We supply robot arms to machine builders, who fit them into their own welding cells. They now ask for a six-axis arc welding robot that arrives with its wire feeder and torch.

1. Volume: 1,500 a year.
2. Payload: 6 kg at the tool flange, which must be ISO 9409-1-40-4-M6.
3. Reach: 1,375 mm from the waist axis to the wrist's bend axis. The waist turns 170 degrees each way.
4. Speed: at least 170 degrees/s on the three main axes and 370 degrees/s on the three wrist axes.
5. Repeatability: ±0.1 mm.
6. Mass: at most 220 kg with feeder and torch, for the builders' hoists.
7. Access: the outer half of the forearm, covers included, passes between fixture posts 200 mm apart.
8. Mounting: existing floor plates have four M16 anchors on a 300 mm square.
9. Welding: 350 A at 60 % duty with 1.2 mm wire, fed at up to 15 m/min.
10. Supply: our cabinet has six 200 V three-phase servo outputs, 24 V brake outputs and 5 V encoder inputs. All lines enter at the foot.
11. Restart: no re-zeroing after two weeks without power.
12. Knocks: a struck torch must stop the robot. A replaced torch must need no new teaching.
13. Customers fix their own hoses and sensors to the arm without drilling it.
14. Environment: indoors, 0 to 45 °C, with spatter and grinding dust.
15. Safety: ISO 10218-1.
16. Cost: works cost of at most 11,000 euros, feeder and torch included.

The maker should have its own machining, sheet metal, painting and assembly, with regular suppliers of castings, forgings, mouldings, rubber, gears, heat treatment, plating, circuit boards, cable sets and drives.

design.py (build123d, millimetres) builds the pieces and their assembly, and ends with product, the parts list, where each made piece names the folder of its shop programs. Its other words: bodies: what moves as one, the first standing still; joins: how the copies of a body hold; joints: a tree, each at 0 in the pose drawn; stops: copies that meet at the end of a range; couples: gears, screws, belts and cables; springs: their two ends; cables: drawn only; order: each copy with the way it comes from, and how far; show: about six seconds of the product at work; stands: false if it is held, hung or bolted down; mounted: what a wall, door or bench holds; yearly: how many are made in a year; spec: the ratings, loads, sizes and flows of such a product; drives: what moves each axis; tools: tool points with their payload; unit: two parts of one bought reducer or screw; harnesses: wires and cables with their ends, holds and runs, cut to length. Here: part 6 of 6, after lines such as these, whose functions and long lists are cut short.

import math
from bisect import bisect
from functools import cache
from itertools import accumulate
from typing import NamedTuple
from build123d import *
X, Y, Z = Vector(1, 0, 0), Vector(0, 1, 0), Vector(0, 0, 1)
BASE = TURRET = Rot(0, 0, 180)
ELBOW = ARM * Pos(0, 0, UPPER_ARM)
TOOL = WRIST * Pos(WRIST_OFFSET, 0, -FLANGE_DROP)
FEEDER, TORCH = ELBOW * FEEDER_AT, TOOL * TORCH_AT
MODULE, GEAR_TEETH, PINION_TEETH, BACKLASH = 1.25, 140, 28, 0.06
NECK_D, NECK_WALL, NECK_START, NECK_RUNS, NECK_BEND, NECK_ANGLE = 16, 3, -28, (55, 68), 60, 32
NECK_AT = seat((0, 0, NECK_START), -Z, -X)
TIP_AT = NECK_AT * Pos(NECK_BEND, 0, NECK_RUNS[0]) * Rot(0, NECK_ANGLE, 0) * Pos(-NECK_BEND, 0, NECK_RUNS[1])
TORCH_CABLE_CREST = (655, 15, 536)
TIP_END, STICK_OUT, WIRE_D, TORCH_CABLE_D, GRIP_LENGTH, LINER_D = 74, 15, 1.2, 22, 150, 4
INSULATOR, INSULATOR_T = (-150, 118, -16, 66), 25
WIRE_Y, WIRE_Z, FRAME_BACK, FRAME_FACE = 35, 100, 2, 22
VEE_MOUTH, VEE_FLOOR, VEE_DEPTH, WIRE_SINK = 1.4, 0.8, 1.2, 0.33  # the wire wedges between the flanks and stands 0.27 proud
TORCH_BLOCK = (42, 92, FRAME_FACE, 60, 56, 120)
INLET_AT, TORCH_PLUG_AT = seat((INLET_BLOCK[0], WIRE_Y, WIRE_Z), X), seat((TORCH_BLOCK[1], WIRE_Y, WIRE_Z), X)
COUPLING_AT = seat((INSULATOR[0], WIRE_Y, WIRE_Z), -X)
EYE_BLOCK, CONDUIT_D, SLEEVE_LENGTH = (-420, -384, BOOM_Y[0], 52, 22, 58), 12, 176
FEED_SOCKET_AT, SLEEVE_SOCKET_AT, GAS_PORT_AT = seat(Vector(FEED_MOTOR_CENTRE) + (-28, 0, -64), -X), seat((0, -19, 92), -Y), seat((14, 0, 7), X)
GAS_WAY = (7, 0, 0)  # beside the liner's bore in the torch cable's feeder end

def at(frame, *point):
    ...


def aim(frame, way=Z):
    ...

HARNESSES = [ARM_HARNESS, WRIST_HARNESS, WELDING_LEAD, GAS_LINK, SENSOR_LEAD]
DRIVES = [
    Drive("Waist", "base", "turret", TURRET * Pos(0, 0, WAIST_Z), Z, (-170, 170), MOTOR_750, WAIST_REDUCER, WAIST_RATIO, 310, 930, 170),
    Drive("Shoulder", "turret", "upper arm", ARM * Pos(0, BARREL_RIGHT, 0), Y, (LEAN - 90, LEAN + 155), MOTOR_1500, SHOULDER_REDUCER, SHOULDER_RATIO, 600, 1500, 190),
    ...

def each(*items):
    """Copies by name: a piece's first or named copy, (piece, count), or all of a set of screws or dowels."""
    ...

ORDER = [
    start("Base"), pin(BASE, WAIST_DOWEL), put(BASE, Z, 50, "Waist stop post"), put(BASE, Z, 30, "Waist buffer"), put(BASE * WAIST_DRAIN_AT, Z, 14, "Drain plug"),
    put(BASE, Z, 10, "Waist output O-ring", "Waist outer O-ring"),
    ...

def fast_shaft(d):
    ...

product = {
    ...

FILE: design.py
    "couples": [
        *({"follows": fast_shaft(d), "drive": d.name.lower(), "ratio": d.ratio, "unit": True,
           "between": each(f"{d.name} reducer input", f"{d.name} reducer {'case' if d.name in ('Waist', 'Elbow') else 'output'}")} for d in DRIVES),
        {"follows": "waist rotor", "drive": "waist input", "ratio": -GEAR_TEETH / PINION_TEETH, "between": each("Waist pinion", "Centre gear")},
        {"follows": "roll rotor", "drive": "roll input", "between": each("Roll motor pulley", "Roll pulley"), "belt": "Roll belt-1"},
        {"follows": "bend rotor", "drive": "bend input", "between": each("Motor pulley", "Bend pulley"), "belt": "Bend belt-1"},
        {"follows": "pressure roll", "drive": "feed", "between": each("Pressure roll outer ring", "Feed roll"), "friction": True}],
    "drives": [*({"joint": d.name.lower(), "by": each(f"{d.name} stator", f"{d.name} rotor"), "rated": d.rated, "peak": d.peak, "speed": d.speed, "brake": True} for d in DRIVES),
               {"joint": "feed", "by": each("Feed motor", "Feed motor shaft"), "rated": 3, "peak": 6, "speed": 960, "brake": False}],
    "tools": [{"on": "Tool flange-1", "at": at(TOOL), "payload_kg": 6}],
    # Rear conduit, torch cable and its liner in the neck are sheaths through which the filler wire runs.
    # The torch cable also carries the welding current, the gas and the shock sensor's two cores between its bought ends
    "cables": [
        {"d": TORCH_CABLE_D, "finish": "black rubber", "through": [["elbow housing", at(FEEDER * TORCH_PLUG_AT, 0, 0, SLEEVE_LENGTH - 8), aim(FEEDER, X)],
                                                                 ["elbow housing", at(ELBOW, *TORCH_CABLE_CREST), aim(TURRET, X)], ["flange", at(TORCH, 0, 0, 16 + GRIP_LENGTH), aim(TORCH, -Z)]]},
        {"d": CONDUIT_D, "finish": "black rubber", "through": [["elbow housing", at(FEEDER, EYE_BLOCK[0] - 10, WIRE_Y, 40), aim(FEEDER, X)], ["elbow housing", at(FEEDER, EYE_BLOCK[1] + 4, WIRE_Y, 40), aim(FEEDER, X)],
                                                             ["elbow housing", at(FEEDER * COUPLING_AT, 0, 0, 26), aim(FEEDER, X)]]},
        {"d": WIRE_D, "finish": "aluminium", "through": [["elbow housing", at(FEEDER, x, WIRE_Y, WIRE_Z - WIRE_SINK), aim(FEEDER, X)] for x in (INSULATOR[0] - 20, TORCH_BLOCK[1])]},
        {"d": LINER_D, "finish": "white plastic", "through": [["flange", at(TORCH * place, 0, 0, z), aim(TORCH * place)]
                                                             for place, z in ((NECK_AT, -50), (NECK_AT, NECK_RUNS[0]), (TIP_AT, -NECK_RUNS[1]), (TIP_AT, 27))]},
        {"d": WIRE_D, "finish": "aluminium", "through": [["flange", at(TORCH * TIP_AT, 0, 0, z), aim(TORCH * TIP_AT)] for z in (0, TIP_END + STICK_OUT)]}],
    "harnesses": HARNESSES,
    "order": ORDER,
    "show": [{"move": {"waist": 55, "shoulder": 30, "elbow": -5, "roll": 20, "bend": 15, "twist": -40}, "seconds": 1.3},
             {"move": {"waist": 70, "shoulder": 55, "elbow": -8, "roll": 25, "bend": 40, "twist": -50}, "seconds": 0.9},
             {"move": {"waist": 100, "shoulder": 55, "elbow": -8, "roll": -25, "bend": 40, "twist": 50, "feed": 1080}, "seconds": 2.6, "steady": True},
             {"move": {"waist": 0, "shoulder": 0, "elbow": 0, "roll": 0, "bend": 0, "twist": 0}, "seconds": 1.5}],
    "spec": {"grams": 170000,
             "mates": [["Tool flange-1", "PCD 40"]],
             "flows": [{"of": "argon", "bar": 0.3, "in": at(FEEDER * TORCH_PLUG_AT * GAS_PORT_AT, 0, 0, -2), "out": at(FEEDER * TORCH_PLUG_AT * Pos(GAS_WAY), 0, 0, SLEEVE_LENGTH - 13), "bore": 3},
                       {"of": "argon", "bar": 0.3, "in": at(TORCH, 0, 0, GRIP_LENGTH), "out": at(TORCH * TIP_AT, 5.5, 0, 68), "bore": 1.5}]},
    "stands": False,
    "mounted": ["Base-1"],
}
